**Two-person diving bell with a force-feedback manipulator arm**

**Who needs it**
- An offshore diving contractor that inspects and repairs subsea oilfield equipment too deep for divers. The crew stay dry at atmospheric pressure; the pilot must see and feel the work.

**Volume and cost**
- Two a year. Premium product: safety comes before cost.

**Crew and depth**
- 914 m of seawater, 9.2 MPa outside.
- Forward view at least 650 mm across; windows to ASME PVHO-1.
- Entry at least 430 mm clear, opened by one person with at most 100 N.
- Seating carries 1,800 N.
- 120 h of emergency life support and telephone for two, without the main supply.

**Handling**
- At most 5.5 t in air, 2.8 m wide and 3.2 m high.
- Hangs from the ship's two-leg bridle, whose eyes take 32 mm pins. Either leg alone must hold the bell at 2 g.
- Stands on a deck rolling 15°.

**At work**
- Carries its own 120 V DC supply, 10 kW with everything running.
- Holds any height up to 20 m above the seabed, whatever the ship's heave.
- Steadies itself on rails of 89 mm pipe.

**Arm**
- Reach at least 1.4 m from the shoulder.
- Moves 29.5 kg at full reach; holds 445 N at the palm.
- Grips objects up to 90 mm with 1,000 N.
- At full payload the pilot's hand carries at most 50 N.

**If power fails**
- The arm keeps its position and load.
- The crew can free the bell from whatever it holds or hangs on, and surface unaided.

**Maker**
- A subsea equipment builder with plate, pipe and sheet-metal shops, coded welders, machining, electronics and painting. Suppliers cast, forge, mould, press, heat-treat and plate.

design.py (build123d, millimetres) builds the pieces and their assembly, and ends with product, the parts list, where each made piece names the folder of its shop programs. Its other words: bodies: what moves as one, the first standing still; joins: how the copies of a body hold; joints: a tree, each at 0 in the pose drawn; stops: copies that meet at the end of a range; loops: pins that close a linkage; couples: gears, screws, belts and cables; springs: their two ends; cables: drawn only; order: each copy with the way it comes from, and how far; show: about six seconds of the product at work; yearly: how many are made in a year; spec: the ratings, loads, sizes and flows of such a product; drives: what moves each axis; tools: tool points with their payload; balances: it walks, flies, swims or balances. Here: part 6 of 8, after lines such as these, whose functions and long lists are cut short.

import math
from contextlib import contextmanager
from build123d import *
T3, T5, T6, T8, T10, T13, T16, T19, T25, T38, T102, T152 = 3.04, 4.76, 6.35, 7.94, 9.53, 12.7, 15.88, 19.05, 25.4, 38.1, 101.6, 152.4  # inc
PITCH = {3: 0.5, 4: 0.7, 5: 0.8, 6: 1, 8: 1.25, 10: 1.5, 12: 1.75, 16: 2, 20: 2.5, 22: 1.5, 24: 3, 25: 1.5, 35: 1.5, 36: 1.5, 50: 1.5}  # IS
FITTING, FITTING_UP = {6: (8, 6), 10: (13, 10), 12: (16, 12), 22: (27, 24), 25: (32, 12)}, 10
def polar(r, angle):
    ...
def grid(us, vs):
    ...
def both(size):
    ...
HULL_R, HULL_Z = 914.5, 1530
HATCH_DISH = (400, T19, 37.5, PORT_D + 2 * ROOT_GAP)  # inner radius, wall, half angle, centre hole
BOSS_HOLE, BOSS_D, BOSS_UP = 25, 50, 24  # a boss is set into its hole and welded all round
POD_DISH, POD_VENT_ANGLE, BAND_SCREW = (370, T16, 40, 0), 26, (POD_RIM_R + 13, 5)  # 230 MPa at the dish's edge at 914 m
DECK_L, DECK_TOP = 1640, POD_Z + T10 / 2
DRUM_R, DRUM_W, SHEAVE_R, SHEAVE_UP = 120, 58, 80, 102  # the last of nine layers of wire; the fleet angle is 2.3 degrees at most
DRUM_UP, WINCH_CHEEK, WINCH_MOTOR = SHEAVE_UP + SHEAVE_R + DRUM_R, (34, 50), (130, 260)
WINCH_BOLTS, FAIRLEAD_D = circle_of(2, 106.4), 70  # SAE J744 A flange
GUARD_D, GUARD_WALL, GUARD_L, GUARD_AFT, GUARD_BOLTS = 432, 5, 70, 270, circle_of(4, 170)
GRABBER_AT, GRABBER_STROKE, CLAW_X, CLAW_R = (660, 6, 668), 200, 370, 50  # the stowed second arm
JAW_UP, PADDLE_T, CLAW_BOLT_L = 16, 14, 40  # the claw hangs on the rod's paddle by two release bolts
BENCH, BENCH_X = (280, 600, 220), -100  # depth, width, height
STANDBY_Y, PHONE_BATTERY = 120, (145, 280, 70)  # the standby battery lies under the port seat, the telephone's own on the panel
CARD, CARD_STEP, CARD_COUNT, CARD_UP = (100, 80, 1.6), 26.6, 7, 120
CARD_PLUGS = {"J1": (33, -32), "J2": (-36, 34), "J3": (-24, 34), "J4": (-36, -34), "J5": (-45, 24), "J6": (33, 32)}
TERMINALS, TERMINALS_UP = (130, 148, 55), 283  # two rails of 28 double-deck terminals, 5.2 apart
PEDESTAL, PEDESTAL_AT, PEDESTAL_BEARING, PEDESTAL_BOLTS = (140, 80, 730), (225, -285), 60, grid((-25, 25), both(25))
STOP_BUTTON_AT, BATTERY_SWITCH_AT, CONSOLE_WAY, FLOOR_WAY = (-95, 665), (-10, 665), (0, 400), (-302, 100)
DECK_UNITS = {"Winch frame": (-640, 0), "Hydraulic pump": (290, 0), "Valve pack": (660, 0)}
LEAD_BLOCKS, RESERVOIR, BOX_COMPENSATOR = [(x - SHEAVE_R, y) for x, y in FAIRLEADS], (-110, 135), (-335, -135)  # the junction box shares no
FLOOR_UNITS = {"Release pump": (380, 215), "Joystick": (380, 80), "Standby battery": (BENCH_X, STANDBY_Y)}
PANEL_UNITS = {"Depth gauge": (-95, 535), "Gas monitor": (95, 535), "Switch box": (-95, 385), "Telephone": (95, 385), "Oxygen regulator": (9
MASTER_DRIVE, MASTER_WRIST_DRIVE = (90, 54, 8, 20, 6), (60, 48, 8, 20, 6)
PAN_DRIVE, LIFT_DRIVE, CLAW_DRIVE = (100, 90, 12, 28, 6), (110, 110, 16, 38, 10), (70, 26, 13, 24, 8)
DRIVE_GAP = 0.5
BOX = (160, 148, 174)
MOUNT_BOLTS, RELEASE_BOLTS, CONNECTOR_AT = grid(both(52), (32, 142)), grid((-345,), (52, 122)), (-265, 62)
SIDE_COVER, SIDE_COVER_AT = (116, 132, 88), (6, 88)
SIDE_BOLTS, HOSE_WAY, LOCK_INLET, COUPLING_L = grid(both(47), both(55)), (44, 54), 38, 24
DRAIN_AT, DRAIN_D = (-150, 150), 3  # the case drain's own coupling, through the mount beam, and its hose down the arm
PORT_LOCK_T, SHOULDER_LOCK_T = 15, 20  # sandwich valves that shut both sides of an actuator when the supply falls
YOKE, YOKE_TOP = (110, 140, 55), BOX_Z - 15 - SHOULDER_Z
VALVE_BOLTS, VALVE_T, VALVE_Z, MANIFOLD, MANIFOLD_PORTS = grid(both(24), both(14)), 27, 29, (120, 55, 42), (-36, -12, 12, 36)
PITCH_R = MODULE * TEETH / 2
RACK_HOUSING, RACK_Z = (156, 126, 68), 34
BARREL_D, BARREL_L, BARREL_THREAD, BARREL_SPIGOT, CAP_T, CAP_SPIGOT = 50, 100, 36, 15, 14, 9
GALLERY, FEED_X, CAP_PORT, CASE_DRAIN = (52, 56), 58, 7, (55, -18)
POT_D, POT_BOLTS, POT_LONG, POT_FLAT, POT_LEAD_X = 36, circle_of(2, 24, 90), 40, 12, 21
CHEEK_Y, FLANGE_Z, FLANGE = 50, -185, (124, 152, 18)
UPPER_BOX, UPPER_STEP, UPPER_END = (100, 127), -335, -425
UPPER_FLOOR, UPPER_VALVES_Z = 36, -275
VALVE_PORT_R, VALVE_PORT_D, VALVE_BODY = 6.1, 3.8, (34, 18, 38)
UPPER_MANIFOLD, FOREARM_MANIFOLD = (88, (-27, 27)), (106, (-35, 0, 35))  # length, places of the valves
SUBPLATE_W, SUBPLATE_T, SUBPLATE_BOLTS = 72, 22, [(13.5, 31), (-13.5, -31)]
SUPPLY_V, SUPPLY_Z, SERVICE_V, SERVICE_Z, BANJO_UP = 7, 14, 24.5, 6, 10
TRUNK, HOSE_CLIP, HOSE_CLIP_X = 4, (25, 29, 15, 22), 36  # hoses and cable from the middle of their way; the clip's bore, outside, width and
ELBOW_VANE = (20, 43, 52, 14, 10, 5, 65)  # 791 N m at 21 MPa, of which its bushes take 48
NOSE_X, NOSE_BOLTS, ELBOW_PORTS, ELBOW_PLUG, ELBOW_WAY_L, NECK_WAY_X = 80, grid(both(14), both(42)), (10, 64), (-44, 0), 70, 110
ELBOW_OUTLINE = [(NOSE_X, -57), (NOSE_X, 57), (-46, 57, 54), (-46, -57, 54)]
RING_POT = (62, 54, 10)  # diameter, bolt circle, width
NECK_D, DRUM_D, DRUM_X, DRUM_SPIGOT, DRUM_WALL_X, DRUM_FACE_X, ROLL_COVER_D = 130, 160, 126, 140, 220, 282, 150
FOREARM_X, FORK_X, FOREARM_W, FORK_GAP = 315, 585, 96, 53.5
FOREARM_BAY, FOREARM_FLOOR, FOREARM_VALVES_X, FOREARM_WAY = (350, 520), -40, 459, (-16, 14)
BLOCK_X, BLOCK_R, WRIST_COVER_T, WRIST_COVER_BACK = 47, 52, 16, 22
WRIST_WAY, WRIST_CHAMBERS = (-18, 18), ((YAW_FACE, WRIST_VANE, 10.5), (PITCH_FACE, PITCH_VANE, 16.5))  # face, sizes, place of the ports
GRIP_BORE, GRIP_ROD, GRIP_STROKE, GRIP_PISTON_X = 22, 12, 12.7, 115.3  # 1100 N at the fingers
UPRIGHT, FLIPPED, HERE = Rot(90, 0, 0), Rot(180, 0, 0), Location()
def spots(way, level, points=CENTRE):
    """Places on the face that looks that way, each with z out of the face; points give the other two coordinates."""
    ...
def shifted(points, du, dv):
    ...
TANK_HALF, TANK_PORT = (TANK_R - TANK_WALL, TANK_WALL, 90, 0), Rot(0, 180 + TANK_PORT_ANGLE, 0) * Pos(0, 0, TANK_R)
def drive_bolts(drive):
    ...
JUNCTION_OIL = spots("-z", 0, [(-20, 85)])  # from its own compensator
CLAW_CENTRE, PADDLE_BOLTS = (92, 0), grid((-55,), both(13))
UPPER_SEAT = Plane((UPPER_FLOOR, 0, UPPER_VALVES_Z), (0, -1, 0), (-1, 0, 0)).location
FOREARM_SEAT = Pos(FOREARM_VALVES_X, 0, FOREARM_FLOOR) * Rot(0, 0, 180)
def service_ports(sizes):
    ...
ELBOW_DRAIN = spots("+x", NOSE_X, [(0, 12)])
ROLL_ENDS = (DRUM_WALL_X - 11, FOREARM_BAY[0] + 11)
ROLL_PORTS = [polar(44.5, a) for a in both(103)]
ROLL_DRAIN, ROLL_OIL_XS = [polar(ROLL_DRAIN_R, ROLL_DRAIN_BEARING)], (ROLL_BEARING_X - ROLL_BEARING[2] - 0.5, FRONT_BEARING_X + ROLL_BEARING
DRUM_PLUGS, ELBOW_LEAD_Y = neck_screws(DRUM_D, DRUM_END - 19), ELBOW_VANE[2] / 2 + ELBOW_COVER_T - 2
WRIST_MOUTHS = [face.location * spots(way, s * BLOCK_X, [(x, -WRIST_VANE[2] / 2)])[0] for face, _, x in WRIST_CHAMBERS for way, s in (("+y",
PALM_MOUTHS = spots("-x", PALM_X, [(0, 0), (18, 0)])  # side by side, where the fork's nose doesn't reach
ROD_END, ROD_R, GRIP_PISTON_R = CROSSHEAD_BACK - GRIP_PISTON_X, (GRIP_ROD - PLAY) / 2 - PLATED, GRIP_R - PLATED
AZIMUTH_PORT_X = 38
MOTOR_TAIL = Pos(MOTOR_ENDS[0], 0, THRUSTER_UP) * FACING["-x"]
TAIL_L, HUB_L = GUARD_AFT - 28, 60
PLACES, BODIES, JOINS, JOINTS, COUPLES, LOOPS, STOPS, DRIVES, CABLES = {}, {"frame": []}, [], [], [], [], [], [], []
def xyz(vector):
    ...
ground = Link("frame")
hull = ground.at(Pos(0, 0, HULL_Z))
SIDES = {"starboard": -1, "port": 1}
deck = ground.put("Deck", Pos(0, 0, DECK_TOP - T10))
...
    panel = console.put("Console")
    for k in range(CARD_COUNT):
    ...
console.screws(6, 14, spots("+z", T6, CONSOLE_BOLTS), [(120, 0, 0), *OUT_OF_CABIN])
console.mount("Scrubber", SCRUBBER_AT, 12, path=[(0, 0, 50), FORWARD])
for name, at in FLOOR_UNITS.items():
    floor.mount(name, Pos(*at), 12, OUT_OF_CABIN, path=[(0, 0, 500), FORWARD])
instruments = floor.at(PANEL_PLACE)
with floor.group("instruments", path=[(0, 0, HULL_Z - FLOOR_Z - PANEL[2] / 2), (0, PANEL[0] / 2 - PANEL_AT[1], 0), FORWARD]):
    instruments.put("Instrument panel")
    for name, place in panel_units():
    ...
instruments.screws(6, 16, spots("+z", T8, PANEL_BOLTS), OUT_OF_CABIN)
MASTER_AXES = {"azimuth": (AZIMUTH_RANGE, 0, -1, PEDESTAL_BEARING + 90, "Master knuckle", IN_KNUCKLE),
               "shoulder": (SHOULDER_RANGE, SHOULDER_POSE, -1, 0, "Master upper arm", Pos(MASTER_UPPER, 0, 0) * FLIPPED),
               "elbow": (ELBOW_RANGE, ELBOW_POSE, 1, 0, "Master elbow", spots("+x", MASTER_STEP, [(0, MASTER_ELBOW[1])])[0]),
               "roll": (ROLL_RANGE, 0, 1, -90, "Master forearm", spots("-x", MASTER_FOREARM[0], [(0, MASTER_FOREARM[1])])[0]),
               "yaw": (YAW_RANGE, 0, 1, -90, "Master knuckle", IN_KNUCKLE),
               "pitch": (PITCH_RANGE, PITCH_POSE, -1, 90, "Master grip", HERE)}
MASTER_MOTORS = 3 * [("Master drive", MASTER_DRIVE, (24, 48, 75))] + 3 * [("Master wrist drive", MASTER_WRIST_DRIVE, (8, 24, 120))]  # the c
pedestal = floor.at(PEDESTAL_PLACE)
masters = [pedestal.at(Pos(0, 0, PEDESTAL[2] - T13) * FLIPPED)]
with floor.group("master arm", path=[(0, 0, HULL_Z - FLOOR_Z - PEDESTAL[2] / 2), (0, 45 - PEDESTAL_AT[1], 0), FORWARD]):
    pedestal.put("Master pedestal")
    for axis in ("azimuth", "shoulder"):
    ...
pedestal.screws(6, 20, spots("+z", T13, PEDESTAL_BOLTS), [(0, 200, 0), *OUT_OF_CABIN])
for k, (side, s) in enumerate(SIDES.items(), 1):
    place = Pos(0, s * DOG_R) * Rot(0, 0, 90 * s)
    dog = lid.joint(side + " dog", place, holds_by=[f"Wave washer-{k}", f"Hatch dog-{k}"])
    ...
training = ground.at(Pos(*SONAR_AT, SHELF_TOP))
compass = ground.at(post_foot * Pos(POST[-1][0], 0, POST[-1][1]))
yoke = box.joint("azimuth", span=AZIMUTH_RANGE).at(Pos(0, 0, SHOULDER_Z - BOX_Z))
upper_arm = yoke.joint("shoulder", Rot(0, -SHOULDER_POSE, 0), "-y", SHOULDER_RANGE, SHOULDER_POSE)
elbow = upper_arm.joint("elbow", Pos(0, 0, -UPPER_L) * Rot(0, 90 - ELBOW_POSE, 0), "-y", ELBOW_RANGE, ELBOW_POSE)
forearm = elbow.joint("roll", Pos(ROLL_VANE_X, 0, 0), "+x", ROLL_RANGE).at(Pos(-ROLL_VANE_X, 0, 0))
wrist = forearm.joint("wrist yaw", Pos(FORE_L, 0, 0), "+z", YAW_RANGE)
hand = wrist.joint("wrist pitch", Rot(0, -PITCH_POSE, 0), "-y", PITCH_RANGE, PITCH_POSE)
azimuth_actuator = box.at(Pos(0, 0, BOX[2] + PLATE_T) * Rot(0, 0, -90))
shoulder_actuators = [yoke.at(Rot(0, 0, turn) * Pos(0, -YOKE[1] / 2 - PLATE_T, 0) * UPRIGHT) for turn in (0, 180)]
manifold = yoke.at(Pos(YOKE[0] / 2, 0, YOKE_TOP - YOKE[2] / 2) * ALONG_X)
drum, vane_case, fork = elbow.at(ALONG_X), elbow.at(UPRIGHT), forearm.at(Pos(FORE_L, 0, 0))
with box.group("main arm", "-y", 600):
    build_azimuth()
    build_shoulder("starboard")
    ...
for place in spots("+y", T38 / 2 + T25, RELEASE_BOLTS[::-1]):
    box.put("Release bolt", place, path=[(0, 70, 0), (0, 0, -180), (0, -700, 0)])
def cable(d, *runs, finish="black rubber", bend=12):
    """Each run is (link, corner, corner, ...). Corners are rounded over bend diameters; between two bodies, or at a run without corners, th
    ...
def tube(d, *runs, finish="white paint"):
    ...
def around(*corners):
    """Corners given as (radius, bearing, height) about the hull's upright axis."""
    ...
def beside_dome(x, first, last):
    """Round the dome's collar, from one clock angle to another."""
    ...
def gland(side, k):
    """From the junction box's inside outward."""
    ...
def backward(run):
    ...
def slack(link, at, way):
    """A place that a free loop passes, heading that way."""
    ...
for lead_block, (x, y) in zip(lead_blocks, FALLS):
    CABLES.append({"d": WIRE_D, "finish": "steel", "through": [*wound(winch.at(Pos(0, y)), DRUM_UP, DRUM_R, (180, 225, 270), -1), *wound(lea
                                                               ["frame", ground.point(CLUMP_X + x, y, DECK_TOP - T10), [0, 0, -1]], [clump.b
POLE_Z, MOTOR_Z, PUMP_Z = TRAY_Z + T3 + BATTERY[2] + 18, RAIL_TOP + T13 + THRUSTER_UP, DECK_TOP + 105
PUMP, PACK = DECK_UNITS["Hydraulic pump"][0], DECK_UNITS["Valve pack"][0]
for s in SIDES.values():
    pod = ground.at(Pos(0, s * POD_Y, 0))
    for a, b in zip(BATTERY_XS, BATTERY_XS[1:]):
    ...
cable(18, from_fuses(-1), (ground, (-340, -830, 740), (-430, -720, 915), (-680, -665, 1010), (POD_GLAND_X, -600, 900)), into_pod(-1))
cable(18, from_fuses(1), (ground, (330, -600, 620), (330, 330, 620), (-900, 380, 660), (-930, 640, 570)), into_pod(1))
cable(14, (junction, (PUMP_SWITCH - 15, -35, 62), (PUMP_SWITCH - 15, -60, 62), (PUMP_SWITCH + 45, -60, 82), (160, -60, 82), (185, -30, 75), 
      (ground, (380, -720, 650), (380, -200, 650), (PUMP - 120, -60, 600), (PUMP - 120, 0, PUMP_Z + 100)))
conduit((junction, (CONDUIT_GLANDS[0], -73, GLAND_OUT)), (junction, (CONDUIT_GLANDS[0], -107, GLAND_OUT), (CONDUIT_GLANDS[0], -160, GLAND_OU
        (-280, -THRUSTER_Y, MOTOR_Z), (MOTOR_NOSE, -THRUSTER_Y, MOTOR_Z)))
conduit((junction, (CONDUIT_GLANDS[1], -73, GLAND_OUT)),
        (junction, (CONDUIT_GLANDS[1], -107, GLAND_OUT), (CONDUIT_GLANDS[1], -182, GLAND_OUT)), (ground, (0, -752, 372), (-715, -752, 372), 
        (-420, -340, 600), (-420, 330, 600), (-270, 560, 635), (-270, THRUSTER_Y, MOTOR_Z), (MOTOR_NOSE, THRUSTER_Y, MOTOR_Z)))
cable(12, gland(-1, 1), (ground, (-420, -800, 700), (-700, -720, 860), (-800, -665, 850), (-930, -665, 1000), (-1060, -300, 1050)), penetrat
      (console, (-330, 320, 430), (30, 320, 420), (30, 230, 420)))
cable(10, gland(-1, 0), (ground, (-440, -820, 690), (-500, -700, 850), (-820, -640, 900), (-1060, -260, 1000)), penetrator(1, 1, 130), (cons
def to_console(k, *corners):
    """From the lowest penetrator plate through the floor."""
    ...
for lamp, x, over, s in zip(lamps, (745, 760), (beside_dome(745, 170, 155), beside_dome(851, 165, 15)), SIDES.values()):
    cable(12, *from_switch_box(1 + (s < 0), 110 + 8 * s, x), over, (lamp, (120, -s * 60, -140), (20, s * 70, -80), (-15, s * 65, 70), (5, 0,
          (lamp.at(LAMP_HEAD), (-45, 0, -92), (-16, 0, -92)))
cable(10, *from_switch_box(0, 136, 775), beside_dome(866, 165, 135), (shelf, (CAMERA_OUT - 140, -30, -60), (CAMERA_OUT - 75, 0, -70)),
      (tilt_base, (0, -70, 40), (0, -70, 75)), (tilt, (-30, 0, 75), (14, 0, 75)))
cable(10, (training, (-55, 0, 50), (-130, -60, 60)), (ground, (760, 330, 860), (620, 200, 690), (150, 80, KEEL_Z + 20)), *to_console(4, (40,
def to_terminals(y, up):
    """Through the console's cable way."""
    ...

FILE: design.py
for k, (j, (u, v)) in grid(range(CARD_COUNT), list(enumerate(CARD_PLUGS.values()))):  # a plugged lead from every socket
    face, side, edge = (k + 1) * CARD_STEP, math.copysign(CARD[1] / 2 + 10 + 3 * j, v), TERMINALS_UP - TERMINALS[0] / 2 - CARD_UP
    cable(2.5, (cards, (u, v, face + 7), (u, v, face + 20), (max(u, -20), side, face + 20), (edge - 45, side, face + 20), (edge - 15, 0.7 * side, 5 + 3.5 * k), (edge, 0.7 * side, 5 + 3.5 * k)))
cable(5, (console, (40, 80, 345), (40, -90, 320), (40, -90, 365)))  # the cards' 24 V, by the contactor
cable(5, (console, (45, -55, CONSOLE_WAY[1] + 7), (45, 0, CONSOLE_WAY[1] + 7), *to_terminals(0, 7)))
cable(3, (console, (30, 80, 445), (30, -90, 460), (30, -90, 425)))  # its coil
cable(14, (console, (30, 230, 442), (30, 400, 442)), (instruments, (30, -330, 385), (30, -170, 385)))
cable(4, (instruments, (-40, *STOP_BUTTON_AT), (-70, *STOP_BUTTON_AT), (-50, -215, 600), (30, -215, 480), (30, -200, 425), (30, -170, 425)))
cable(4, (instruments, (-40, *BATTERY_SWITCH_AT), (-85, *BATTERY_SWITCH_AT), (-60, -225, 590), (42, -225, 470), (42, -205, 412), (42, -170, 412)))
cable(5, (instruments, (30, -20, 385), (30, 20, 385)))
cable(5, (instruments, (30, 95, PANEL_UNITS["Telephone battery"][1] + PHONE_BATTERY[0] / 2), (30, 95, 325)))  # both poles of the telephone's own battery
cable(4, (instruments, (30, 95, 445), (30, 95, 475)))
cable(5, (console, (30, 155, 455), (30, 155, 530), (10, 0, 530), (-75, 0, 530)))
cable(6, (floor, (FLOOR_UNITS["Joystick"][0] - 30, FLOOR_UNITS["Joystick"][1] + 30, 20), (150, 270, 20), (90, 320, 20), (-330, 320, 20)), (console, (50, 200, 200), (40, 200, 335)))
cable(6, (console, *to_terminals(-8, 0)[::-1], (85, -8, CONSOLE_WAY[1]), (70, -320, 20)), (floor, (-280, -550, 20), (80, -550, 20)),
      (pedestal, (12 - PEDESTAL[0], 50, 90), (12 - PEDESTAL[0], 30, PEDESTAL[2] - 50), (-80, 0, PEDESTAL[2] - T13 - 24), (-MASTER_DRIVE[0] / 2, 0, PEDESTAL[2] - T13 - 24)))
MASTER_LEADS = [(case, (0, s * sizes[0] / 2, 24), (0, s * (sizes[0] / 2 + 25), 24)) for case, (_, sizes, _), s in zip(masters, MASTER_MOTORS, (-1, 1, -1, 1, 1, -1))]
MASTER_BIGHTS = [[], [(20, 120, 80)], [(-55, -60, 85), (-60, 40, 85)], [(70, 40, 60)], [(-20, 60, 90), (-60, 40, 110)]]
for near, bight, far in zip(MASTER_LEADS, MASTER_BIGHTS, MASTER_LEADS[1:]):
    cable(4, (*near, *bight), backward(far))
cable(5, (floor, (BENCH_X - 50, STANDBY_Y + 165, 100), (BENCH_X - 50, 325, 100), (-320, 325, 100)), (console, (55, 215, 230), (40, 215, 335)))

# ---------------------------------------------------------------- oxygen from two stores, and sea pressure for the depth gauge
OXYGEN_TEE, HAND_PUMP = (-150, -500, 520), floor.at(Pos(*FLOOR_UNITS["Release pump"]))


def by_hull_valve(k):
    """From outside the hull, and down the cabin's wall."""
    return (valve_bosses[k], (0, 0, BOSS_UP + 55), (0, 0, 0), (0, 0, -125), (150, 0, -125))


tube(6, (tanks[1].at(TANK_PORT), (0, 0, BOSS_UP + 60), (0, 0, BOSS_UP + 100)), around((930, 148, -170), (935, 134, -120), (960, 124, -40)), by_hull_valve(0),
     (instruments, OXYGEN_TEE, (-30, -200, 570), (-30, 230, 610), (25, 230, 665), (25, 130, 665)), finish="stainless steel")
tube(6, (tanks[-1].at(TANK_PORT), (0, 0, BOSS_UP + 60), (0, 0, BOSS_UP + 100)), around((800, -170, -490), (800, 170, -490), (880, 157, -320), (920, 146, -200), (925, 132, -160), (950, 117, -80)),
     by_hull_valve(1), (instruments, OXYGEN_TEE), finish="stainless steel")
tube(6, (valve_bosses[2], (0, 0, BOSS_UP + FITTING_UP), *by_hull_valve(2)[2:]), (instruments, (20, -330, 535), (20, -163, 535)), finish="stainless steel")

# ---------------------------------------------------------------- oil on the bell
PUMP_FRONT, WINCH_X = PUMP + 165, DECK_UNITS["Winch frame"][0]
cable(14, (ground, (PUMP_FRONT, 70, PUMP_Z), (PUMP_FRONT, 170, PUMP_Z), (120, RESERVOIR[1], 365), (RESERVOIR[0] + 90, RESERVOIR[1], 365)))
cable(12, (ground, (PUMP_FRONT + 55, -30, 390), (PACK - 80, -30, 390)))
for k in (0, 1):
    y = -225 - 25 * k
    cable(10, (ground, (PACK - 40 + 30 * k, -100, 400), (PACK - 40 + 30 * k, y, 430), (-450, y, 450), (WINCH_X, y + 25, 440), (WINCH_X, y + 25, DECK_TOP + DRUM_UP - WINCH_MOTOR[0] / 2)))
    cable(8, (ground, (PACK + 30 * k, 75, DECK_TOP + 130), (PACK + 30 * k, 75, 520), (GRABBER_AT[0], 55 + 35 * k, 550), (GRABBER_AT[0], 55 + 35 * k, GRABBER_AT[2] - 55)))
    cable(6, (ground, (PACK + 80, 80, 390 + 15 * k), (PACK + 130, 120, 420 + 15 * k)), (boom, (20 + 15 * k, 70, 28), (20 + 15 * k, 28, 28)))
    cable(6, (boom, (120, 12 * k, 56), (120, 12 * k, 100 + 8 * k), (120, -60, 100 + 8 * k)), *slack(boom, (180, -170, 96 + 8 * k), "+x"),  # the loop pays out the boom's stroke
          (jaw, (-120, 40 * k - 20, 52), (-50, 110 * k - 55, 26), (-18, 60 * k - 30, 26)))
cable(10, (junction.at(JUNCTION_OIL[0]), (0, 0, 0), (0, 0, 150)), (ground, (-120, -400, 640), (-230, -280, 600), (*BOX_COMPENSATOR, 600), (*BOX_COMPENSATOR, DECK_TOP + 220)))
for (x, y), s in ((RESERVOIR, 1), (BOX_COMPENSATOR, -1)):  # their level switches, by the valve pack's cable
    cable(4, (ground, (x + 80, y, 470), (x + 130, y, 470), (PACK - 130, s * 125, 470), (PACK - 65, s * 30, 470), (PACK - 65, s * 30, DECK_TOP + 130)))
cable(8, gland(1, 0), (ground, (420, -720, 640), (430, -300, 620), (450, -200, 520), (PACK - 40, -60, 500), (PACK - 40, -60, DECK_TOP + 130)))


def from_hand_pump(k):
    """Along the floor, and out by the k-th hull valve."""
    up, x = 15 * k - 15, 10 * k - 60
    return (HAND_PUMP, (-32, 32, up)), (floor, (120, 342, up), (x, 342, up), (x, 520, 200)), backward(by_hull_valve(k))


def down_port_side(bearing):
    return around(*[(r, bearing, z) for r, z in (polar(HULL_R + 20, -dip) for dip in (5, 20, 35, 50, 65))])


CUTTER_PORT = [(SHEAVE_R - 8, y, 29) for y in (135, 95)]
tube(6, *from_hand_pump(3), down_port_side(105), (ground, (-238, 200, 560), (-238, 200, 400)), (lead_blocks[1], *CUTTER_PORT), finish="stainless steel")
tube(6, (ground, (-238, 200, 535), (0, 200, 535), (10, 200, 330)), (lead_blocks[0], *CUTTER_PORT), finish="stainless steel")
CLAW_TEE, CLAW_UNION = (PADDLE_BOLTS[0][0] - 35, 0, T13 + PADDLE_T + 25), (540, 230, 680)
tube(6, *from_hand_pump(6), down_port_side(75), (ground, (300, 300, 680), CLAW_UNION), finish="stainless steel")
cable(6, (ground, CLAW_UNION, (580, 220, 680)), (boom, (0, 0, 75), (60, -20, 75)), *slack(boom, (170, -200, 80), "+x"), (jaw, (CLAW_TEE[0] - 20, *CLAW_TEE[1:]), CLAW_TEE))
for x, y in PADDLE_BOLTS:
    tube(4, (jaw, CLAW_TEE, (x - 12, y, CLAW_TEE[2])), finish="stainless steel")
tube(6, *from_hand_pump(5), down_port_side(77), (ground, (220, 200, 600), (220, -300, 600), (500, -700, 760)),
     (box, (RELEASE_BOLTS[0][0], 150, RELEASE_BOLTS[0][1]), (RELEASE_BOLTS[0][0], 104, RELEASE_BOLTS[0][1])), finish="stainless steel")
tube(6, *from_hand_pump(4), around((920, 90, 200), *[(882, bearing, 300) for bearing in (78, 64, 50, 38, 30)]), beside_dome(800, 45, 75),
     around((700, -4, 630), (440, -4, 840), (430, -60, 900), (430, -80, 1075), (430, -105, 1075)), (lifting_pins[0], (0, 0, 165), (0, 0, 120)), finish="stainless steel")
tube(6, (lifting_pins[0], (0, 30, 100), (0, 130, 100)), around(*[(440, bearing, 850) for bearing in range(230, 129, -20)]), (lifting_pins[1], (0, 130, 100), (0, 30, 100)), finish="stainless steel")
tube(6, (box, (RELEASE_BOLTS[0][0], 75, RELEASE_BOLTS[0][1] + 25), (RELEASE_BOLTS[1][0], 75, RELEASE_BOLTS[1][1] - 25)), finish="stainless steel")

# ---------------------------------------------------------------- main arm: supply, return and signals
LOCK_X, LOCK_Y, LOCK_Z = SIDE_COVER_AT[0] - 25, BOX[1] / 2 + 16, SIDE_COVER_AT[1]
PLUG = (CONNECTOR_AT[0] + 35, -T38 / 2 - 25)
HOSE_Z, PORT_X, PORT_Z = 20, YOKE[0] / 2 + 24, YOKE_TOP - YOKE[2]  # under the yoke; where a tube or hose branches it has a brazed or swaged tee
cable(10, (box, (PLUG[0] - 70, PLUG[1], CONNECTOR_AT[1]), (-380, PLUG[1], 40), (-400, 60, -80)), (ground, (420, -600, 680), (160, -260, 590)),
      *to_console(3, (70, 3, 250), (70, 3, CONSOLE_WAY[1] - 5), *to_terminals(3, -5)))
for s in SIDES.values():  # pressure to starboard, return to port
    y, out = s * (BOX[1] / 2 + LOCK_INLET), s * LOCK_Y
    cable(12, (ground, (PUMP_FRONT + 20 * s, 0, PUMP_Z + 70), (PUMP_FRONT + 20 * s - 15, -10, 570), (280 + 20 * s, -400, 668), (260 + 20 * s, -600, 668), (300, -720, 740 + 10 * s)),
          (box, (-420, 60 + 60 * s, -60), (-480, 40 + 90 * s, 200), (25 * s - 325, y * 0.55, 315 + 15 * s), (40 * s - 280, y * 0.7, 170), (-190, y, LOCK_Z), (LOCK_X - COUPLING_L, y, LOCK_Z)))
    cable(8, (box, (LOCK_X, out, LOCK_Z), (-170, out, LOCK_Z), (-210, y * 0.6, -20), (-200, s * 30, -75)), (yoke, (-100, s * 12, HOSE_Z), (PORT_X, s * 12, HOSE_Z), (PORT_X, s * 12, PORT_Z)))
    tube(5, (box, (-100, out, LOCK_Z), (-100, out, 175), (125, out, 175)), (azimuth_actuator, *[(-s * AZIMUTH_PORT_X, y, VALVE_Z) for y in (125, RACK_HOUSING[1] / 2 + VALVE_T)]))
cable(8, (box, (*PLUG, CONNECTOR_AT[1] - 15), (-180, PLUG[1], 30), (-230, -30, -60), (-200, 0, -90)), (yoke, (-100, 0, HOSE_Z), (-40, 0, HOSE_Z)))

CAP_X, CAP_TOP, OVER = RACK_HOUSING[0] / 2 + BARREL_L + CAP_PORT, RACK_Z + BARREL_D / 2 - 1, RACK_HOUSING[2] + 22
for actuator in (azimuth_actuator, *shoulder_actuators):  # each gallery feeds two diagonal cylinders
    for end, side in grid((1, -1), (1, -1)):
        up = OVER - 8 - 4 * side * (end < 0)
        tube(5, (actuator, (end * RACK_HOUSING[0] / 2, side * GALLERY[0], GALLERY[1]), (end * 104, side * GALLERY[0], GALLERY[1]), (end * 130, side * 45, up), (end * CAP_X, end * side * PITCH_R, up), (end * CAP_X, end * side * PITCH_R, CAP_TOP)))


def feed(actuator, side):
    return (actuator, (side * FEED_X, 85, OVER), (side * FEED_X, side * GALLERY[0], OVER), (side * FEED_X, side * GALLERY[0], RACK_HOUSING[2]))


def case_drain(actuator, *corners):
    return (actuator, (*CASE_DRAIN, RACK_HOUSING[2]), (*CASE_DRAIN, OVER + 8), *corners)


DRAIN_TEE, YOKE_TEE = (DRAIN_AT[0], -60, DRAIN_AT[1]), (-100, 26, HOSE_Z)  # no valve lies between any case and the reservoir
tube(5, case_drain(azimuth_actuator, (55, -100, OVER + 8)), (box, (DRAIN_AT[0], -60, 240), DRAIN_TEE, (DRAIN_AT[0], -T38 / 2, DRAIN_AT[1])))
cable(5, (box, (DRAIN_AT[0], -60, DRAIN_AT[1] + 20), (-185, -66, 120), (-195, -66, -20), (-190, 0, -105)), (yoke, (-130, *YOKE_TEE[1:]), YOKE_TEE))
cable(8, (box, (DRAIN_AT[0], T38 / 2 + COUPLING_L, DRAIN_AT[1]), (DRAIN_AT[0], 110, DRAIN_AT[1]), (-230, 140, -40)),
      (ground, (480, -680, 690), (230, -560, 650), (170, -300, 570), (170, 100, 560), (20, 160, 500), (RESERVOIR[0] + 76, 160, 500)))
for s in SIDES.values():
    tube(5, case_drain(shoulder_actuators[s > 0], (44, 75, OVER + 8)), (yoke, (-100, s * 150, 80), (-100, YOKE_TEE[1] + 20 * s, 80), YOKE_TEE))
    tube(5, (azimuth_actuator, *[(s * AZIMUTH_PORT_X, (RACK_HOUSING[1] + VALVE_T) / 2, z) for z in (VALVE_Z + 26, OVER)], *feed(azimuth_actuator, s)[2:]))
for s, x, z in ((-1, 158, 100), (1, -72, 112)):  # the shoulder's actuators face opposite ways: each service port feeds the upper gallery of one and the lower of the other
    tube(5, backward(feed(shoulder_actuators[0], -s)), (yoke, (x, -120, z), (x, 120, z)), feed(shoulder_actuators[1], s))
    tube(5, (yoke, (PORT_X, s * 36, PORT_Z), (PORT_X, s * 36, 40), (x, s * 36, 40), (x, s * 36, z)))

for shaft in (azimuth_actuator, shoulder_actuators[1]):
    lead = (shaft, (0, 0, RACK_HOUSING[2] + POT_LONG + 1), (0, 0, RACK_HOUSING[2] + POT_LONG + 26))
    cable(3, lead, (box, (-70, -10, 320), (-120, -20, 220), (-190, PLUG[1], 100), (*PLUG, CONNECTOR_AT[1] + 15)) if shaft is azimuth_actuator else (yoke, (-40, 215, 90), (-95, 60, 90), (-90, 0, HOSE_Z)))
cable(3, (azimuth_actuator, (0, 78, VALVE_Z + 26), (0, 78, OVER + 12), (50, 20, OVER + 12)), (box, (-80, -50, 275), (-120, -40, 210), (-185, PLUG[1], 90), (*PLUG, CONNECTOR_AT[1] + 5)))
cable(3, (manifold, (0, -26, MANIFOLD[2] + SHOULDER_LOCK_T + 14), (0, -55, MANIFOLD[2] + SHOULDER_LOCK_T + 14)), (yoke, (-50, 0, HOSE_Z + 4)))
for s in SIDES.values():
    cable(3, (yoke, (79, s * 94, 102), (79, s * 112, 102), (-70, s * 108, 80), (-85, s * 24, 70), (-70, 0, HOSE_Z)))
cable(3, (box, (LOCK_X, -LOCK_Y, LOCK_Z - 12), (-130, -LOCK_Y, LOCK_Z - 12), (-150, -50, -10), (-190, PLUG[1], -10), (-205, PLUG[1], CONNECTOR_AT[1] - 5), (*PLUG, CONNECTOR_AT[1] - 5)))


def round_elbow(n, y):
    """Down the upper arm's bore and round a loop behind the elbow, which unrolls as the arm straightens. n, y: the line's place in the bundle."""
    return (upper_arm, (n, y, UPPER_STEP + 20), (n, y, UPPER_END)), *slack(elbow, (n - 62, y + 8, 80), "-z"), *slack(elbow, (-38, y + 14, 56 + n), "+x")


def into_neck(n, y, *corners):
    up = ELBOW_OUTLINE[1][1] + HOSE_CLIP[1] / 2 + n
    return (*round_elbow(n, y), (elbow, (10, y + HOSE_CLIP[3], up), (HOSE_CLIP_X + 10, y + HOSE_CLIP[3], up)), *slack(elbow, (NECK_WAY_X - 24, y + 8, 86 + n), "+x"),
            (elbow, (NECK_WAY_X + n, y, NECK_D / 2 - 3), (NECK_WAY_X + n, y, corners[0][2]), *corners))


def service_port(seat, u):
    return (seat, (u, SERVICE_V, SUBPLATE_T), (u, SERVICE_V, SUBPLATE_T + PORT_LOCK_T + VALVE_BODY[2] - 8))


upper_bank, forearm_bank = upper_arm.at(UPPER_SEAT), forearm.at(FOREARM_SEAT)
VALVE_PLUG_Z = SUBPLATE_T + PORT_LOCK_T + VALVE_BODY[2] - 10
for d, n, k in ((5, TRUNK, -1), (8, -TRUNK, 0), (5, TRUNK, 1)):  # pressure, signals and return, through every joint to the forearm's valves
    y = TRUNK * k
    past_valves = [] if k else [(n, y, -228), (UPPER_FLOOR - VALVE_PLUG_Z, y, UPPER_VALVES_Z)]
    to_valves = [(FOREARM_MANIFOLD[0] / 2 + out, -k * SUPPLY_V, SUPPLY_Z) for out in (FITTING_UP + 1, 0)] if k else [(u, -22, VALVE_PLUG_Z) for u in (45, FOREARM_MANIFOLD[1][0])]
    cable(d, (yoke, (-45, 12 * k, HOSE_Z), (-40, 12 * k, HOSE_Z)), (upper_arm, (n, y, -90), *past_valves), *into_neck(n, y, (ROLL_ENDS[0] - 30, y, n)),
          (forearm, (ROLL_ENDS[1] - 5, y, n), (ROLL_ENDS[1], y, n)), (forearm,), (forearm_bank, *to_valves))
for u in UPPER_MANIFOLD[1]:
    cable(3, (upper_bank, (0, 0, VALVE_PLUG_Z - 3), (u - math.copysign(VALVE_BODY[0] / 2, u), 0, VALVE_PLUG_Z - 3)))
for u in FOREARM_MANIFOLD[1]:
    cable(3, (forearm_bank, (u, -22, VALVE_PLUG_Z), (u, -VALVE_BODY[1] / 2, VALVE_PLUG_Z)))


def from_upper_valve(u):
    return service_port(upper_bank, u), *slack(upper_bank, (u, 2, SUBPLATE_T + PORT_LOCK_T + VALVE_BODY[2] + 5), "-y")


for s, u, port, roll_port in zip(SIDES.values(), service_ports(UPPER_MANIFOLD), ELBOW_PORTS, ROLL_PORTS):
    top = ELBOW_OUTLINE[1][1]
    cable(4, *from_upper_valve(-u), *round_elbow(-6, 7 * s), (elbow, (-18, 3 * s, top + 29), (port, 0, top + 29), (port, 0, top)))
    cable(4, *from_upper_valve(u), *into_neck(0, 9.5 * s, (170, 9.5 * s, 20 * s), (DRUM_WALL_X - 30, *roll_port), (DRUM_WALL_X, *roll_port)))
NECK_SPLICE = (170, 0, -TRUNK)  # a moulded branch of the signal cable
cable(3, (elbow, (RING_POT[1] / 2, ELBOW_LEAD_Y + 1, 0), (40, ELBOW_LEAD_Y, 0), (DRUM_X, ELBOW_LEAD_Y, 0), NECK_SPLICE))
cable(3, (elbow, (DRUM_WALL_X + 0.5, 29, 0), (200, 29, 0), NECK_SPLICE))


def across_yaw(y, z):
    """Out of the forearm and down into a loop, with 60 mm to spare."""
    return (forearm, (FORK_X, y, z)), *slack(forearm, (FORK_X + 38, y, z - 46), "+x")


def from_bay(j):
    """From the j-th service port, counted from the wrist."""
    u, y, z = service_ports(FOREARM_MANIFOLD)[j], 2.6 * j - 28, 3.6 * j + 9
    return (forearm_bank, (u, SERVICE_V, SUBPLATE_T), (u, SERVICE_V, z - FOREARM_FLOOR)), (forearm, (FOREARM_BAY[1] + 8, y, z)), *across_yaw(y, z)


def wrist_port(k, out=FITTING_UP + 1):
    return (wrist.at(WRIST_MOUTHS[k]), (0, 0, out), (0, 0, 0))


def through_wrist(dy, dz, end=BLOCK_X + 27):
    return (wrist, (-BLOCK_X - 2, WRIST_WAY[0] + dy, WRIST_WAY[1] + dz), (end, WRIST_WAY[0] + dy, WRIST_WAY[1] + dz))


cable(4, *from_bay(0), *slack(forearm, (FORK_X + 52, 10, -5), "+y"), wrist_port(0))
cable(4, *from_bay(1), through_wrist(0, -6), wrist_port(1, 27))
cable(4, *from_bay(2), wrist_port(3))
cable(4, *from_bay(3), through_wrist(6, 0), wrist_port(2, 27))
GRIP_LOOPS = [slack(hand, (68, -24, -24), "+y"), (*slack(wrist, (86, 6, 34), "+y"), *slack(wrist, (66, 32, 15), "-z"))]
for j, (dy, dz), loop, mouth in zip((4, 5), ((-6, 0), (0, 6)), GRIP_LOOPS, PALM_MOUTHS):
    cable(4, *from_bay(j), through_wrist(dy, dz, BLOCK_X + T3), *loop, (hand.at(mouth), (0, 0, FITTING_UP + 1), (0, 0, 0)))
DRAIN_PLACE = (-1.5, 6.3)  # in the bundle
DRUM_TEE, FLANGE_LOOP = (150, *DRAIN_PLACE[::-1]), [(FLANGE[0] / 2 + 4, y, FLANGE_Z + z) for y, z in ((42, 20), (42, -12), (-42, -12), (-42, 20))]
cable(5, (yoke, YOKE_TEE, (-40, *YOKE_TEE[1:])), (upper_arm, (30, 40, -80), (40, 42, -110)))
tube(5, (upper_arm, (40, 42, -110), *FLANGE_LOOP, (20, 0, FLANGE_Z + 40)), finish="black paint")
cable(DRAIN_D, (upper_arm, (20, 0, FLANGE_Z + 40), (*DRAIN_PLACE, FLANGE_Z + 40), (*DRAIN_PLACE, -228), *[(-12, DRAIN_PLACE[1], UPPER_VALVES_Z - z) for z in both(20)]),
      *into_neck(*DRAIN_PLACE, DRUM_TEE, (ROLL_ENDS[0] - 30, *DRUM_TEE[1:])),
      (forearm, (ROLL_ENDS[1] - 5, *DRUM_TEE[1:]), (ROLL_ENDS[1] + 15, *DRUM_TEE[1:]), (400, 14, 42), (505, 14, 42), (FOREARM_BAY[1] - 4, 14, 30), (FOREARM_BAY[1] - 4, -6, 14), (FOREARM_BAY[1] + 20, -6, 14)),
      *across_yaw(-6, 14), (wrist, (-BLOCK_X - FITTING_UP - 1, 0, 0), (-BLOCK_X, 0, 0)))
for s in SIDES.values():
    y = s * (ELBOW_VANE[2] / 2 + ELBOW_DRAIN[0].position.Z)
    cable(DRAIN_D, (elbow, (NOSE_X, y, 0), (DRUM_X, y, 0), DRUM_TEE))
cable(DRAIN_D, (elbow, (DRUM_WALL_X, *ROLL_DRAIN[0]), (DRUM_WALL_X - 40, *ROLL_DRAIN[0]), DRUM_TEE))
TO_SIGNALS = (forearm, (FOREARM_VALVES_X, 22, FOREARM_FLOOR + VALVE_PLUG_Z))
cable(3, (fork, (-POT_D / 2, 0, FORK_GAP + 20), (-POT_LEAD_X - 1, 0, FORK_GAP + 2)), (forearm, (FOREARM_BAY[1] - 10, 0, FORK_GAP + 2)), TO_SIGNALS, bend=3)

cable(3, TO_SIGNALS, (forearm, (FOREARM_VALVES_X + 20, 16, 40), (FOREARM_BAY[1] - 12, -8, 42), *[(FOREARM_BAY[1] - 4, -8, z) for z in (42, 24)], (FOREARM_BAY[1] + 10, -8, 24)), *across_yaw(-8, 24), through_wrist(0, 0, BLOCK_X + T3), *slack(hand, (74, 4, 32), "-z"), *slack(hand, (76, -38, 0), "-y"),
      (hand, (62, -FORK_GAP - 2, 0), (POT_LEAD_X + 1, -FORK_GAP - 2, 0), (POT_D / 2, -FORK_GAP - 20, 0)), bend=3)


def arm_pose(azimuth, shoulder, elbow, roll, yaw, pitch):
    slave = {"azimuth": azimuth, "shoulder": shoulder, "elbow": elbow, "roll": roll, "wrist yaw": yaw, "wrist pitch": pitch}
    return {**slave, **{"master " + axis: row[2] * angle for (axis, row), angle in zip(MASTER_AXES.items(), slave.values())}}


SHOW = [{"light": True, "seconds": 0.3},
        {"move": {**arm_pose(-25, 55, -30, 0, -30, 25), "grip": GRIP_STROKE, "camera pan": 10, "starboard propeller": 720, "port propeller": 720}, "seconds": 1.5},
        {"move": {**arm_pose(35, 75, -60, -80, -35, -10), "camera tilt": 15, "sonar": 15, "grabber reach": 150, "claw": -50}, "seconds": 1.5},
        {"move": {"grip": -GRIP_STROKE + 3, "claw": 0}, "seconds": 0.7},
        {"move": arm_pose(35, 75, -60, 80, 0, 6), "seconds": 1.5},
        {"move": {**arm_pose(0, 0, 0, 0, 0, 0), "grip": 0, "grabber reach": 0, "camera pan": 0, "camera tilt": 0, "sonar": 0}, "seconds": 1.5}]

# ================================================================ pieces
S355, ALLOY, SHEET, STAINLESS, HARD_STAINLESS = "structural steel S355", "aluminium 6061-T6", "aluminium 5052-H32", "stainless steel 316", "stainless steel 420"
CASE, TOUGH, SPRING_STAINLESS = "case-hardening steel 16MnCr5", "alloy steel 42CrMo4", "stainless spring steel 301"
WHITE, DARK, BRIGHT, OILED = "white paint", "#26282c paint", "stainless steel", "steel"


def threads(places, m, depth, male=False):
    return [{"male": male, "d": m, "pitch": PITCH[m], "from": xyz(place.position), "to": xyz((place * Pos(0, 0, -depth)).position)} for place in places]


def case_threads(sizes):
    return threads(spots("-z", 0, drive_bolts(sizes)), sizes[4], 2.5 * sizes[4])


def flange_threads(sizes):
    return threads(spots("+z", sizes[1] + DRIVE_GAP + sizes[2], drive_bolts(sizes)), sizes[4], sizes[2])


def made(folder, material, finish, **more):
    return {"folder": folder, "material": material, "finish": finish, **more}


def bought(what, finish, grams, cut=(), **more):
    return {"bought": what, "finish": finish, "grams": grams, **({"threads": cut} if cut else {}), **more}


def fitting(name):
    m, d = (int(word.lstrip("M")) for word in name.split()[-3::2])
    flats, stud = FITTING[m]
    what = "stud fitting 21 MPa for" if m < 20 else "tube penetrator, for" if d == 6 else "potted cable penetrator 10 MPa, for up to"
    steel = 0.87 * flats ** 2 * FITTING_UP + math.pi / 4 * (m ** 2 * stud - d ** 2 * (stud + FITTING_UP))
    return bought(f"stainless {what} {d} mm, M{m}", BRIGHT, round(0.008 * steel), threads([HERE], m, stud, True) + threads(spots("-z", -stud), 12, 12) * ((m, d) == (25, 6)))


def copies(piece, shape):
    return [place * shape for place in PLACES[piece]]


PIECES = {
    "Plain gore": made("plain_gore", S355, WHITE, inside=DARK),
    "Valve gore": made("valve_gore", S355, WHITE, inside=DARK),
    "Upper dome gore": made("dome_gore", S355, WHITE, inside=DARK),
    "Lower dome gore": made("dome_gore", S355, DARK),
    "Port gore": made("port_gore", S355, DARK),
    "Top crown": made("top_crown", S355, WHITE, inside=DARK),
    "Bottom crown": made("bottom_crown", S355, DARK),
    "Dome collar": made("dome_collar", S355, DARK),
    "Collar flange": made("collar_flange", S355, WHITE),
    "Dome seat": made("dome_seat", S355, WHITE),
    "Dome retainer": made("dome_retainer", ALLOY, "aluminium"),
    "Dome clip": made("dome_clip", S355, DARK),
    "Port insert": made("port_insert", S355, DARK),
    "Port window": made("port_window", "acrylic", "clear"),
    "Penetrator plate": made("penetrator_plate", TOUGH, OILED),
    "Port retainer": made("port_retainer", S355, DARK),
    "Hatch seat": made("hatch_seat", S355, WHITE),
    "Hatch rim": made("hatch_rim", S355, WHITE),
    "Hatch dish": made("hatch_dish", S355, WHITE),
    "Hatch handle": made("hatch_handle", "mild steel S235", WHITE),
    "Hatch insert": made("hatch_insert", S355, WHITE),
    "Hinge lug": made("hinge_lug", S355, WHITE),
    "Hinge arm": made("hinge_arm", S355, WHITE),
    "Hinge pin": made("hinge_pin", STAINLESS, BRIGHT),
    "Dog post": made("dog_post", STAINLESS, BRIGHT),
    "Dog spindle": made("dog_spindle", "phosphor bronze", "bronze"),
    "Hatch dog": made("hatch_dog", S355, DARK),
    "End washer": made("end_washer", STAINLESS, BRIGHT),
    "Spring bar": made("spring_bar", S355, WHITE),
    "Spring sleeve": made("spring_sleeve", "acetal (POM)", "black plastic"),
    "Hatch spring": made("hatch_spring", SPRING_STAINLESS, BRIGHT),
    "Starboard hatch spring": made("starboard_hatch_spring", SPRING_STAINLESS, BRIGHT),
    "Tray end": made("tray_end", SHEET, DARK),
    "Foot pad": made("bolting_pad", S355, DARK),
    "Strut bracket pad": made("bolting_pad", S355, WHITE),
    "Leg pad": made("tapped_pad", S355, DARK),
    "Strut pad": made("tapped_pad", S355, WHITE),
    "Foot gusset": made("foot_gusset", S355, DARK),
    "Strut gusset": made("strut_gusset", S355, WHITE),
    "Fairing tab": made("fairing_tab", S355, WHITE),
    "Fairing stay": made("fairing_stay", S355, WHITE),
    "Beacon shelf": made("beacon_shelf", S355, WHITE),
    "Padeye": made("padeye", S355, WHITE),
    "Aft outrigger": made("aft_outrigger", S355, DARK),
    "Fore outrigger": made("fore_outrigger", S355, DARK),
    "Release plate": made("release_plate", S355, DARK),
    "Tank saddle": made("tank_saddle", S355, DARK),
    "Tank lug": made("tank_lug", S355, DARK),
    "Tank doubler": made("tank_doubler", S355, DARK),
    "Upper tank half": made("upper_tank_half", S355, WHITE),
    "Lower tank half": made("lower_tank_half", S355, DARK),
    "Backing ring": made("backing_ring", S355, OILED),
    "Tank boss": made("boss", S355, DARK),
    "Hull boss": made("boss", S355, WHITE),
    "Camera shelf": made("camera_shelf", S355, WHITE),
    "Tilt bracket": made("tilt_bracket", SHEET, DARK),
    "Fairing": made("fairing", "HDPE", "white plastic"),
    "Fairing insert": made("fairing_insert", STAINLESS, BRIGHT),
    "Bumper half": made("bumper_half", S355, WHITE),
    "Lifting ring half": made("lifting_ring_half", S355, WHITE),
    "Lower strut": made("lower_strut", S355, WHITE),
    "Knee strut": made("knee_strut", S355, WHITE),
    "Upper strut": made("upper_strut", S355, WHITE),
    "Notch brace": made("notch_brace", S355, WHITE),
    "Lamp clamp": made("lamp_clamp", ALLOY, DARK),
    "Pod shell": made("pod_shell", S355, DARK),
    "Pod frame": made("pod_frame", S355, DARK),
    "Pod boss": made("boss", S355, DARK),
    "Pod plate": made("pod_plate", SHEET, WHITE),
    "Pod end": made("pod_end", S355, DARK),
    "Pod flange": made("pod_flange", S355, DARK),
    "Pod cap rim": made("pod_cap_rim", S355, DARK),
    "Pod cap dish": made("pod_cap_dish", S355, DARK),
    "Skid": made("skid", S355, DARK),
    "Lashing eye": made("lashing_eye", S355, DARK),
    "Pod rail": made("pod_rail", S355, DARK),
    "Tray rail": made("tray_rail", S355, DARK),
    "Battery tray": made("battery_tray", SHEET, DARK),
    "Leg": made("leg", S355, DARK),
    "Side brace": made("side_brace", S355, DARK),
    "End brace": made("end_brace", S355, DARK),
    "Rung": made("rung", S355, DARK),
    "Cross beam": made("cross_beam", S355, DARK),
    "Deck": made("deck", S355, DARK),
    "Clump weight": made("clump_weight", S355, DARK),
    "Clump chock": made("clump_chock", S355, DARK),
    "Bow guard": made("bow_guard", S355, DARK),
    "Compass post": made("compass_post", STAINLESS, DARK),
    "Sonar shelf": made("sonar_shelf", S355, DARK),
    "Shelf plate": made("shelf_plate", S355, DARK),
    "Thruster bed": made("thruster_bed", S355, DARK),
    "Guard ring": made("guard_ring", ALLOY, WHITE),
    "Guard flange": made("guard_flange", ALLOY, WHITE),
    "Guard stay": made("guard_stay", ALLOY, WHITE),
    "Junction box": made("junction_box", ALLOY, DARK),
    "Junction lid": made("junction_lid", ALLOY, DARK),
    "Lid panel": made("lid_panel", SHEET, DARK),
    "Lid plate": made("lid_plate", SHEET, WHITE),
    "Junction gasket": made("junction_gasket", "rubber NBR", "black rubber"),
    "Junction hanger": made("junction_hanger", "mild steel S235", DARK),
    "Grabber bracket": made("grabber_bracket", S355, DARK),
    "Fixed jaw": made("fixed_jaw", ALLOY, DARK),
    "Moving jaw": made("moving_jaw", ALLOY, DARK),
    "Jaw pad": made("jaw_pad", "rubber NBR", "black rubber"),
    "Floor bearer": made("floor_bearer", S355, DARK),
    "Cabin floor": made("cabin_floor", ALLOY, DARK),
    "Bench": made("bench", SHEET, DARK),
    "Tin cradle": made("tin_cradle", SHEET, DARK),
    "Cushion": made("cushion", "foam", "black rubber"),
    "Console": made("console", SHEET, DARK),
    "Instrument panel": made("instrument_panel", SHEET, DARK),
    "Master pedestal": made("master_pedestal", "mild steel S235", DARK),
    "Master knuckle": made("master_knuckle", SHEET, WHITE),
    "Master elbow": made("master_elbow", SHEET, WHITE),
    "Master forearm": made("master_forearm", SHEET, WHITE),
    "Master upper arm": made("master_upper_arm", SHEET, WHITE),
    "Servo card": made("servo_card", "FR4", "green plastic"),
    "Mount beam": made("mount_beam", ALLOY, WHITE),
    "Mount flange": made("mount_flange", ALLOY, WHITE),
    "Shoulder box": made("shoulder_box", ALLOY, WHITE),
    "Side cover": made("side_cover", ALLOY, WHITE),
    "Azimuth plate": made("azimuth_plate", ALLOY, WHITE),
    "Yoke": made("yoke", ALLOY, WHITE),
    "Yoke cheek": made("yoke_cheek", ALLOY, WHITE),
    "Shoulder manifold": made("shoulder_manifold", ALLOY, WHITE),
    "Forearm manifold": made("forearm_manifold", ALLOY, "aluminium"),
    "Upper manifold": made("upper_manifold", ALLOY, "aluminium"),
    "Rack housing": made("rack_housing", ALLOY, WHITE, threads=[t for way, s in (("+x", 1), ("-x", -1)) for t in threads(spots(way, s * RACK_HOUSING[0] / 2, grid(both(PITCH_R), (RACK_Z,))), BARREL_THREAD, BARREL_SPIGOT + 3)]),
    "Barrel": made("barrel", ALLOY, WHITE, threads=threads(spots("+z", -3.15), BARREL_THREAD, BARREL_SPIGOT - 3.15, True)),
    "Barrel cap": made("barrel_cap", ALLOY, WHITE),
    "Bearing cover": made("bearing_cover", ALLOY, WHITE),
    "Sensor cap": made("sensor_cap", ALLOY, WHITE),
    "Arm flange": made("arm_flange", ALLOY, WHITE),
    "Upper arm": made("upper_arm", ALLOY, WHITE),
    "Upper arm cover": made("upper_arm_cover", ALLOY, WHITE),
    "Elbow cheek": made("elbow_cheek", ALLOY, WHITE),
    "Elbow housing": made("elbow_housing", ALLOY, WHITE),
    "Elbow cover": made("elbow_cover", ALLOY, WHITE),
    "Roll neck": made("roll_neck", ALLOY, WHITE),
    "Roll housing": made("roll_housing", ALLOY, WHITE),
    "Roll cover": made("roll_cover", ALLOY, WHITE),
    "Oil way seal": {"bought": "ORING 6x1.5", "material": "rubber NBR"},
    "Forearm": made("forearm", ALLOY, WHITE),
    "Top cheek": made("top_cheek", ALLOY, WHITE),
    "Bottom cheek": made("bottom_cheek", ALLOY, WHITE),
    "Wrist block": made("wrist_block", ALLOY, WHITE),
    "Wrist cover": made("wrist_cover", ALLOY, WHITE),
    "Yaw sensor disc": made("yaw_sensor_disc", ALLOY, WHITE),
    "Wrist plate": made("wrist_plate", ALLOY, WHITE),
    "Forearm plate": made("forearm_plate", ALLOY, WHITE),
    "Sensing cheek": made("sensing_cheek", ALLOY, WHITE),
    "Driven cheek": made("driven_cheek", ALLOY, WHITE),
    "Palm": made("palm", ALLOY, WHITE),
    "Outer link": made("outer_link", ALLOY, WHITE),
    "Hand plate": made("hand_plate", ALLOY, WHITE),
    "Pitch sensor disc": made("sensor_disc", ALLOY, DARK),
    "Azimuth spindle": made("azimuth_spindle", TOUGH, OILED),
    "Rack": made("rack", CASE, OILED),
    "Pinion": made("pinion", CASE, OILED),
    "Shoulder cheek": made("shoulder_cheek", S355, DARK),
    "Elbow rotor": made("elbow_rotor", HARD_STAINLESS, BRIGHT),
    "Roll rotor": made("roll_rotor", TOUGH, OILED),
    "Wrist rotor": made("wrist_rotor", HARD_STAINLESS, BRIGHT),
    "Trunnion": made("trunnion", STAINLESS, BRIGHT),
    "Piston": made("piston", "phosphor bronze", "bronze"),
    "Elbow vane seal": made("elbow_vane_seal", "rubber NBR", "black rubber"),
    "Elbow hub seal": made("elbow_hub_seal", "rubber NBR", "black rubber"),
    "Roll vane seal": made("roll_vane_seal", "rubber NBR", "black rubber"),
    "Roll hub seal": made("roll_hub_seal", "rubber NBR", "black rubber"),
    "Wrist vane seal": made("wrist_vane_seal", "rubber NBR", "black rubber"),
    "Wrist hub seal": made("wrist_hub_seal", "rubber NBR", "black rubber"),
    "Gland": made("gland", "phosphor bronze", "bronze"),
    "Grip piston": made("grip_piston", HARD_STAINLESS, BRIGHT, threads=threads(spots("+z", ROD_END + 14), 8, 11.5, True)),
    "Crosshead": made("crosshead", STAINLESS, BRIGHT, threads=threads(spots("-x", -10, [(0, T13 / 2)]), 8, 18)),
    "Drag link": made("drag_link", STAINLESS, BRIGHT),
    "Bell crank": made("bell_crank", STAINLESS, BRIGHT),
    "Link pivot": made("link_pivot", STAINLESS, BRIGHT),
    "Finger": made("finger", STAINLESS, "blackened steel"),
    "Dome": bought("cast acrylic viewport, 150 degree sector, 787 mm clear, PVHO 10 MPa", "clear", 70000, material="acrylic"),
    "Chafing tape": bought("self-amalgamating rubber tape", "black rubber", 160, material="rubber EPDM"),
    "Battery": bought("lead-acid battery 12 V 90 Ah with catalyst caps", "black plastic", 26000),
    "Battery fuse": bought("two-pole battery plug with fuse 100 A, 150 V DC", "grey plastic", 300),
    "Vent plug": bought("sealing plug M8 with O-ring", BRIGHT, 18, threads([HERE], 8, 8, True)),
    "Blanking plug": bought("sealing plug M22 with O-ring, 10 MPa", BRIGHT, 85, threads([HERE], 22, 12, True)),
    "Purge plug": bought("sealing plug M25 with O-ring and relief valve", DARK, 130, threads([HERE], 25, 12, True)),
    "Standby battery": bought("sealed lead-acid battery 24 V 26 Ah, in a case with fuse", "black plastic", 17000),
    "Oxygen valve": bought("oxygen stop and check valve 20 MPa, with 30 l/min restrictor and 16 MPa burst disc", "brass", 450, threads([HERE], 25, 12, True)),
    "Hull valve": bought("quarter-turn ball valve 21 MPa for 6 mm tube, on a long neck, cleaned for oxygen", BRIGHT, 320, threads([HERE], 12, 10, True)),
    "Equalising valve": bought("through-hull equalising valve 10 MPa, with a knob on each side", BRIGHT, 260, threads([HERE], 22, HATCH_DISH[1], True)),
    "Hatch catch": bought("spring-loaded index plunger M20 with 12 mm pin, stainless", BRIGHT, 105, threads([HERE], 20, T19, True)),
    "Hatch catch pin": bought("spring-loaded index plunger M20 with 12 mm pin, stainless", BRIGHT, 170),
    "Cabin relief valve": bought("outward relief valve, opens at 0.05 bar, tight against 10 MPa from outside", BRIGHT, 190, threads([HERE], 22, HATCH_DISH[1], True)),
    "Oxygen regulator": bought("oxygen regulator with gauge and flow meter, 0.5 to 2 l/min", "brass", 700),
    "Buoyancy foam": bought("composite syntactic foam: epoxy resin with glass microspheres, poured under vacuum between packed macrospheres, 385 kg/m3, for 1000 m", "white plastic", 103000, material="resin"),
    "Breakaway coupling": bought("self-sealing breakaway coupling 21 MPa", BRIGHT, 60, threads([HERE], 12, 12, True)),
    "Hose clip": bought("rubber-lined clip DIN 3016, 25 x 15, stainless", BRIGHT, 16),
    "Banjo tee": bought("stainless banjo tee 21 MPa for 5 mm hose, M6", BRIGHT, 12, threads([HERE], 6, FITTING[6][1], True)),
    "Bonded seal": bought("bonded sealing washer M5", "zinc steel", 0.25),
    "Lead gland": bought("stainless gland M6 with O-ring, for a 3 mm lead", BRIGHT, 5, threads([HERE], 6, FITTING[6][1], True)),
    "Sealing washer": bought("bonded sealing washer M3, stainless", BRIGHT, 0.2),
    "Roll shim": bought("shim DIN 988 35 x 45 x 1, stainless", BRIGHT, 5),
    "Roll sleeve": bought("ground shaft sleeve 35 x 45 x 8, stainless", BRIGHT, 39),
    "Yoke dowel": {"bought": "ISO2338 8x30", "finish": BRIGHT},
    "Elbow cover seal": bought("O-ring 79 x 2.5, as it lies in its groove", "black rubber", 2, material="rubber NBR"),
    "Wrist cover seal": bought("O-ring 66 x 2.5, as it lies in its groove", "black rubber", 1, material="rubber NBR"),
    "Roll cover seal": {"bought": "ORING 101x2.5", "material": "rubber NBR"},
    "Plate seal": {"bought": "ORING 198x5", "material": "rubber NBR"},
    "Pod band": bought("half of a stainless V-band clamp, 528 mm, 40 degrees", DARK, 1200, threads(spots("+y", 13, [(-BAND_SCREW[0], BAND_SCREW[1])]), 8, 12)),
    "Anode": bought("zinc anode", "zinc", 800),
    "Wire terminal": bought("swaged stud terminal M12 for 6 mm wire rope, stainless", BRIGHT, 105, threads([HERE], 12, 30, True)),
    "Winch frame": bought("wire winch 10 kN, divided drum for two 6 mm wires", DARK, 14000, threads(spots("-y", -WINCH_CHEEK[1], shifted(WINCH_BOLTS, 0, DRUM_UP)), 12, 16)),
    "Winch motor": bought("hydraulic orbit motor 315 cm3 with load-holding valve and spring-applied brake 1600 N m", DARK, 18000),
    "Winch shaft": bought("hydraulic orbit motor 315 cm3 with load-holding valve and spring-applied brake 1600 N m", BRIGHT, 830),
    "Winch drum": bought("wire winch 10 kN, divided drum for two 6 mm wires", BRIGHT, 20000),
    "Lead block": bought("lead block 20 kN with sheave, bell mouth and hydraulic wire cutter", DARK, 6500),
    "Lead sheave": bought("lead block 20 kN with sheave, bell mouth and hydraulic wire cutter", BRIGHT, 3000),
    "Hydraulic pump": bought("submersible hydraulic power unit 120 V 4 kW, 21 MPa, with filter and accumulator", DARK, 48000),
    "Valve pack": bought("solenoid valve pack, five sections, 21 MPa, 24 V", DARK, 14000),
    "Arm connector": bought("keyed pull-apart underwater connector, 48 ways", WHITE, 600),
    "Cable plug": bought("pull-apart underwater plug for a 12 mm cable, parts at 200 N", DARK, 700),
    "Compensator": bought("spring and diaphragm oil compensator 2.5 l, 0.03 MPa, with relief valve and low-level switch", DARK, 5500),
    "Thruster motor": bought("oil-filled thruster motor 120 V 2.2 kW", WHITE, 39000, threads([MOTOR_TAIL * Pos(*p) for p in GUARD_BOLTS], 8, 20)),
    "Thruster cap": bought("oil-filled thruster motor 120 V 2.2 kW", DARK, 3000),
    "Thruster shaft": bought("oil-filled thruster motor 120 V 2.2 kW", BRIGHT, 480, threads(spots("+z", TAIL_L + 46), 10, 25)),
    "Propeller": bought("propeller 350 x 206 mm, three blades", WHITE, 900),
    "Contactor": bought("DC contactor 120 V 100 A, coil 24 V, for use under oil", "black plastic", 600),
    "Pod contactor": bought("gas-tight two-pole DC contactor 150 V 100 A, coil 24 V 2 W", "black plastic", 600),
    "Fuse block": bought("fuse block, six fuses to 80 A", "black plastic", 450),
    "Thruster controller": bought("two-channel DC motor controller 120 V 2 x 35 A, pressure-tolerant", "aluminium", 1400),
    "Lift actuator case": bought("hydraulic rotary actuator 450 N m", DARK, 6000, case_threads(LIFT_DRIVE)),
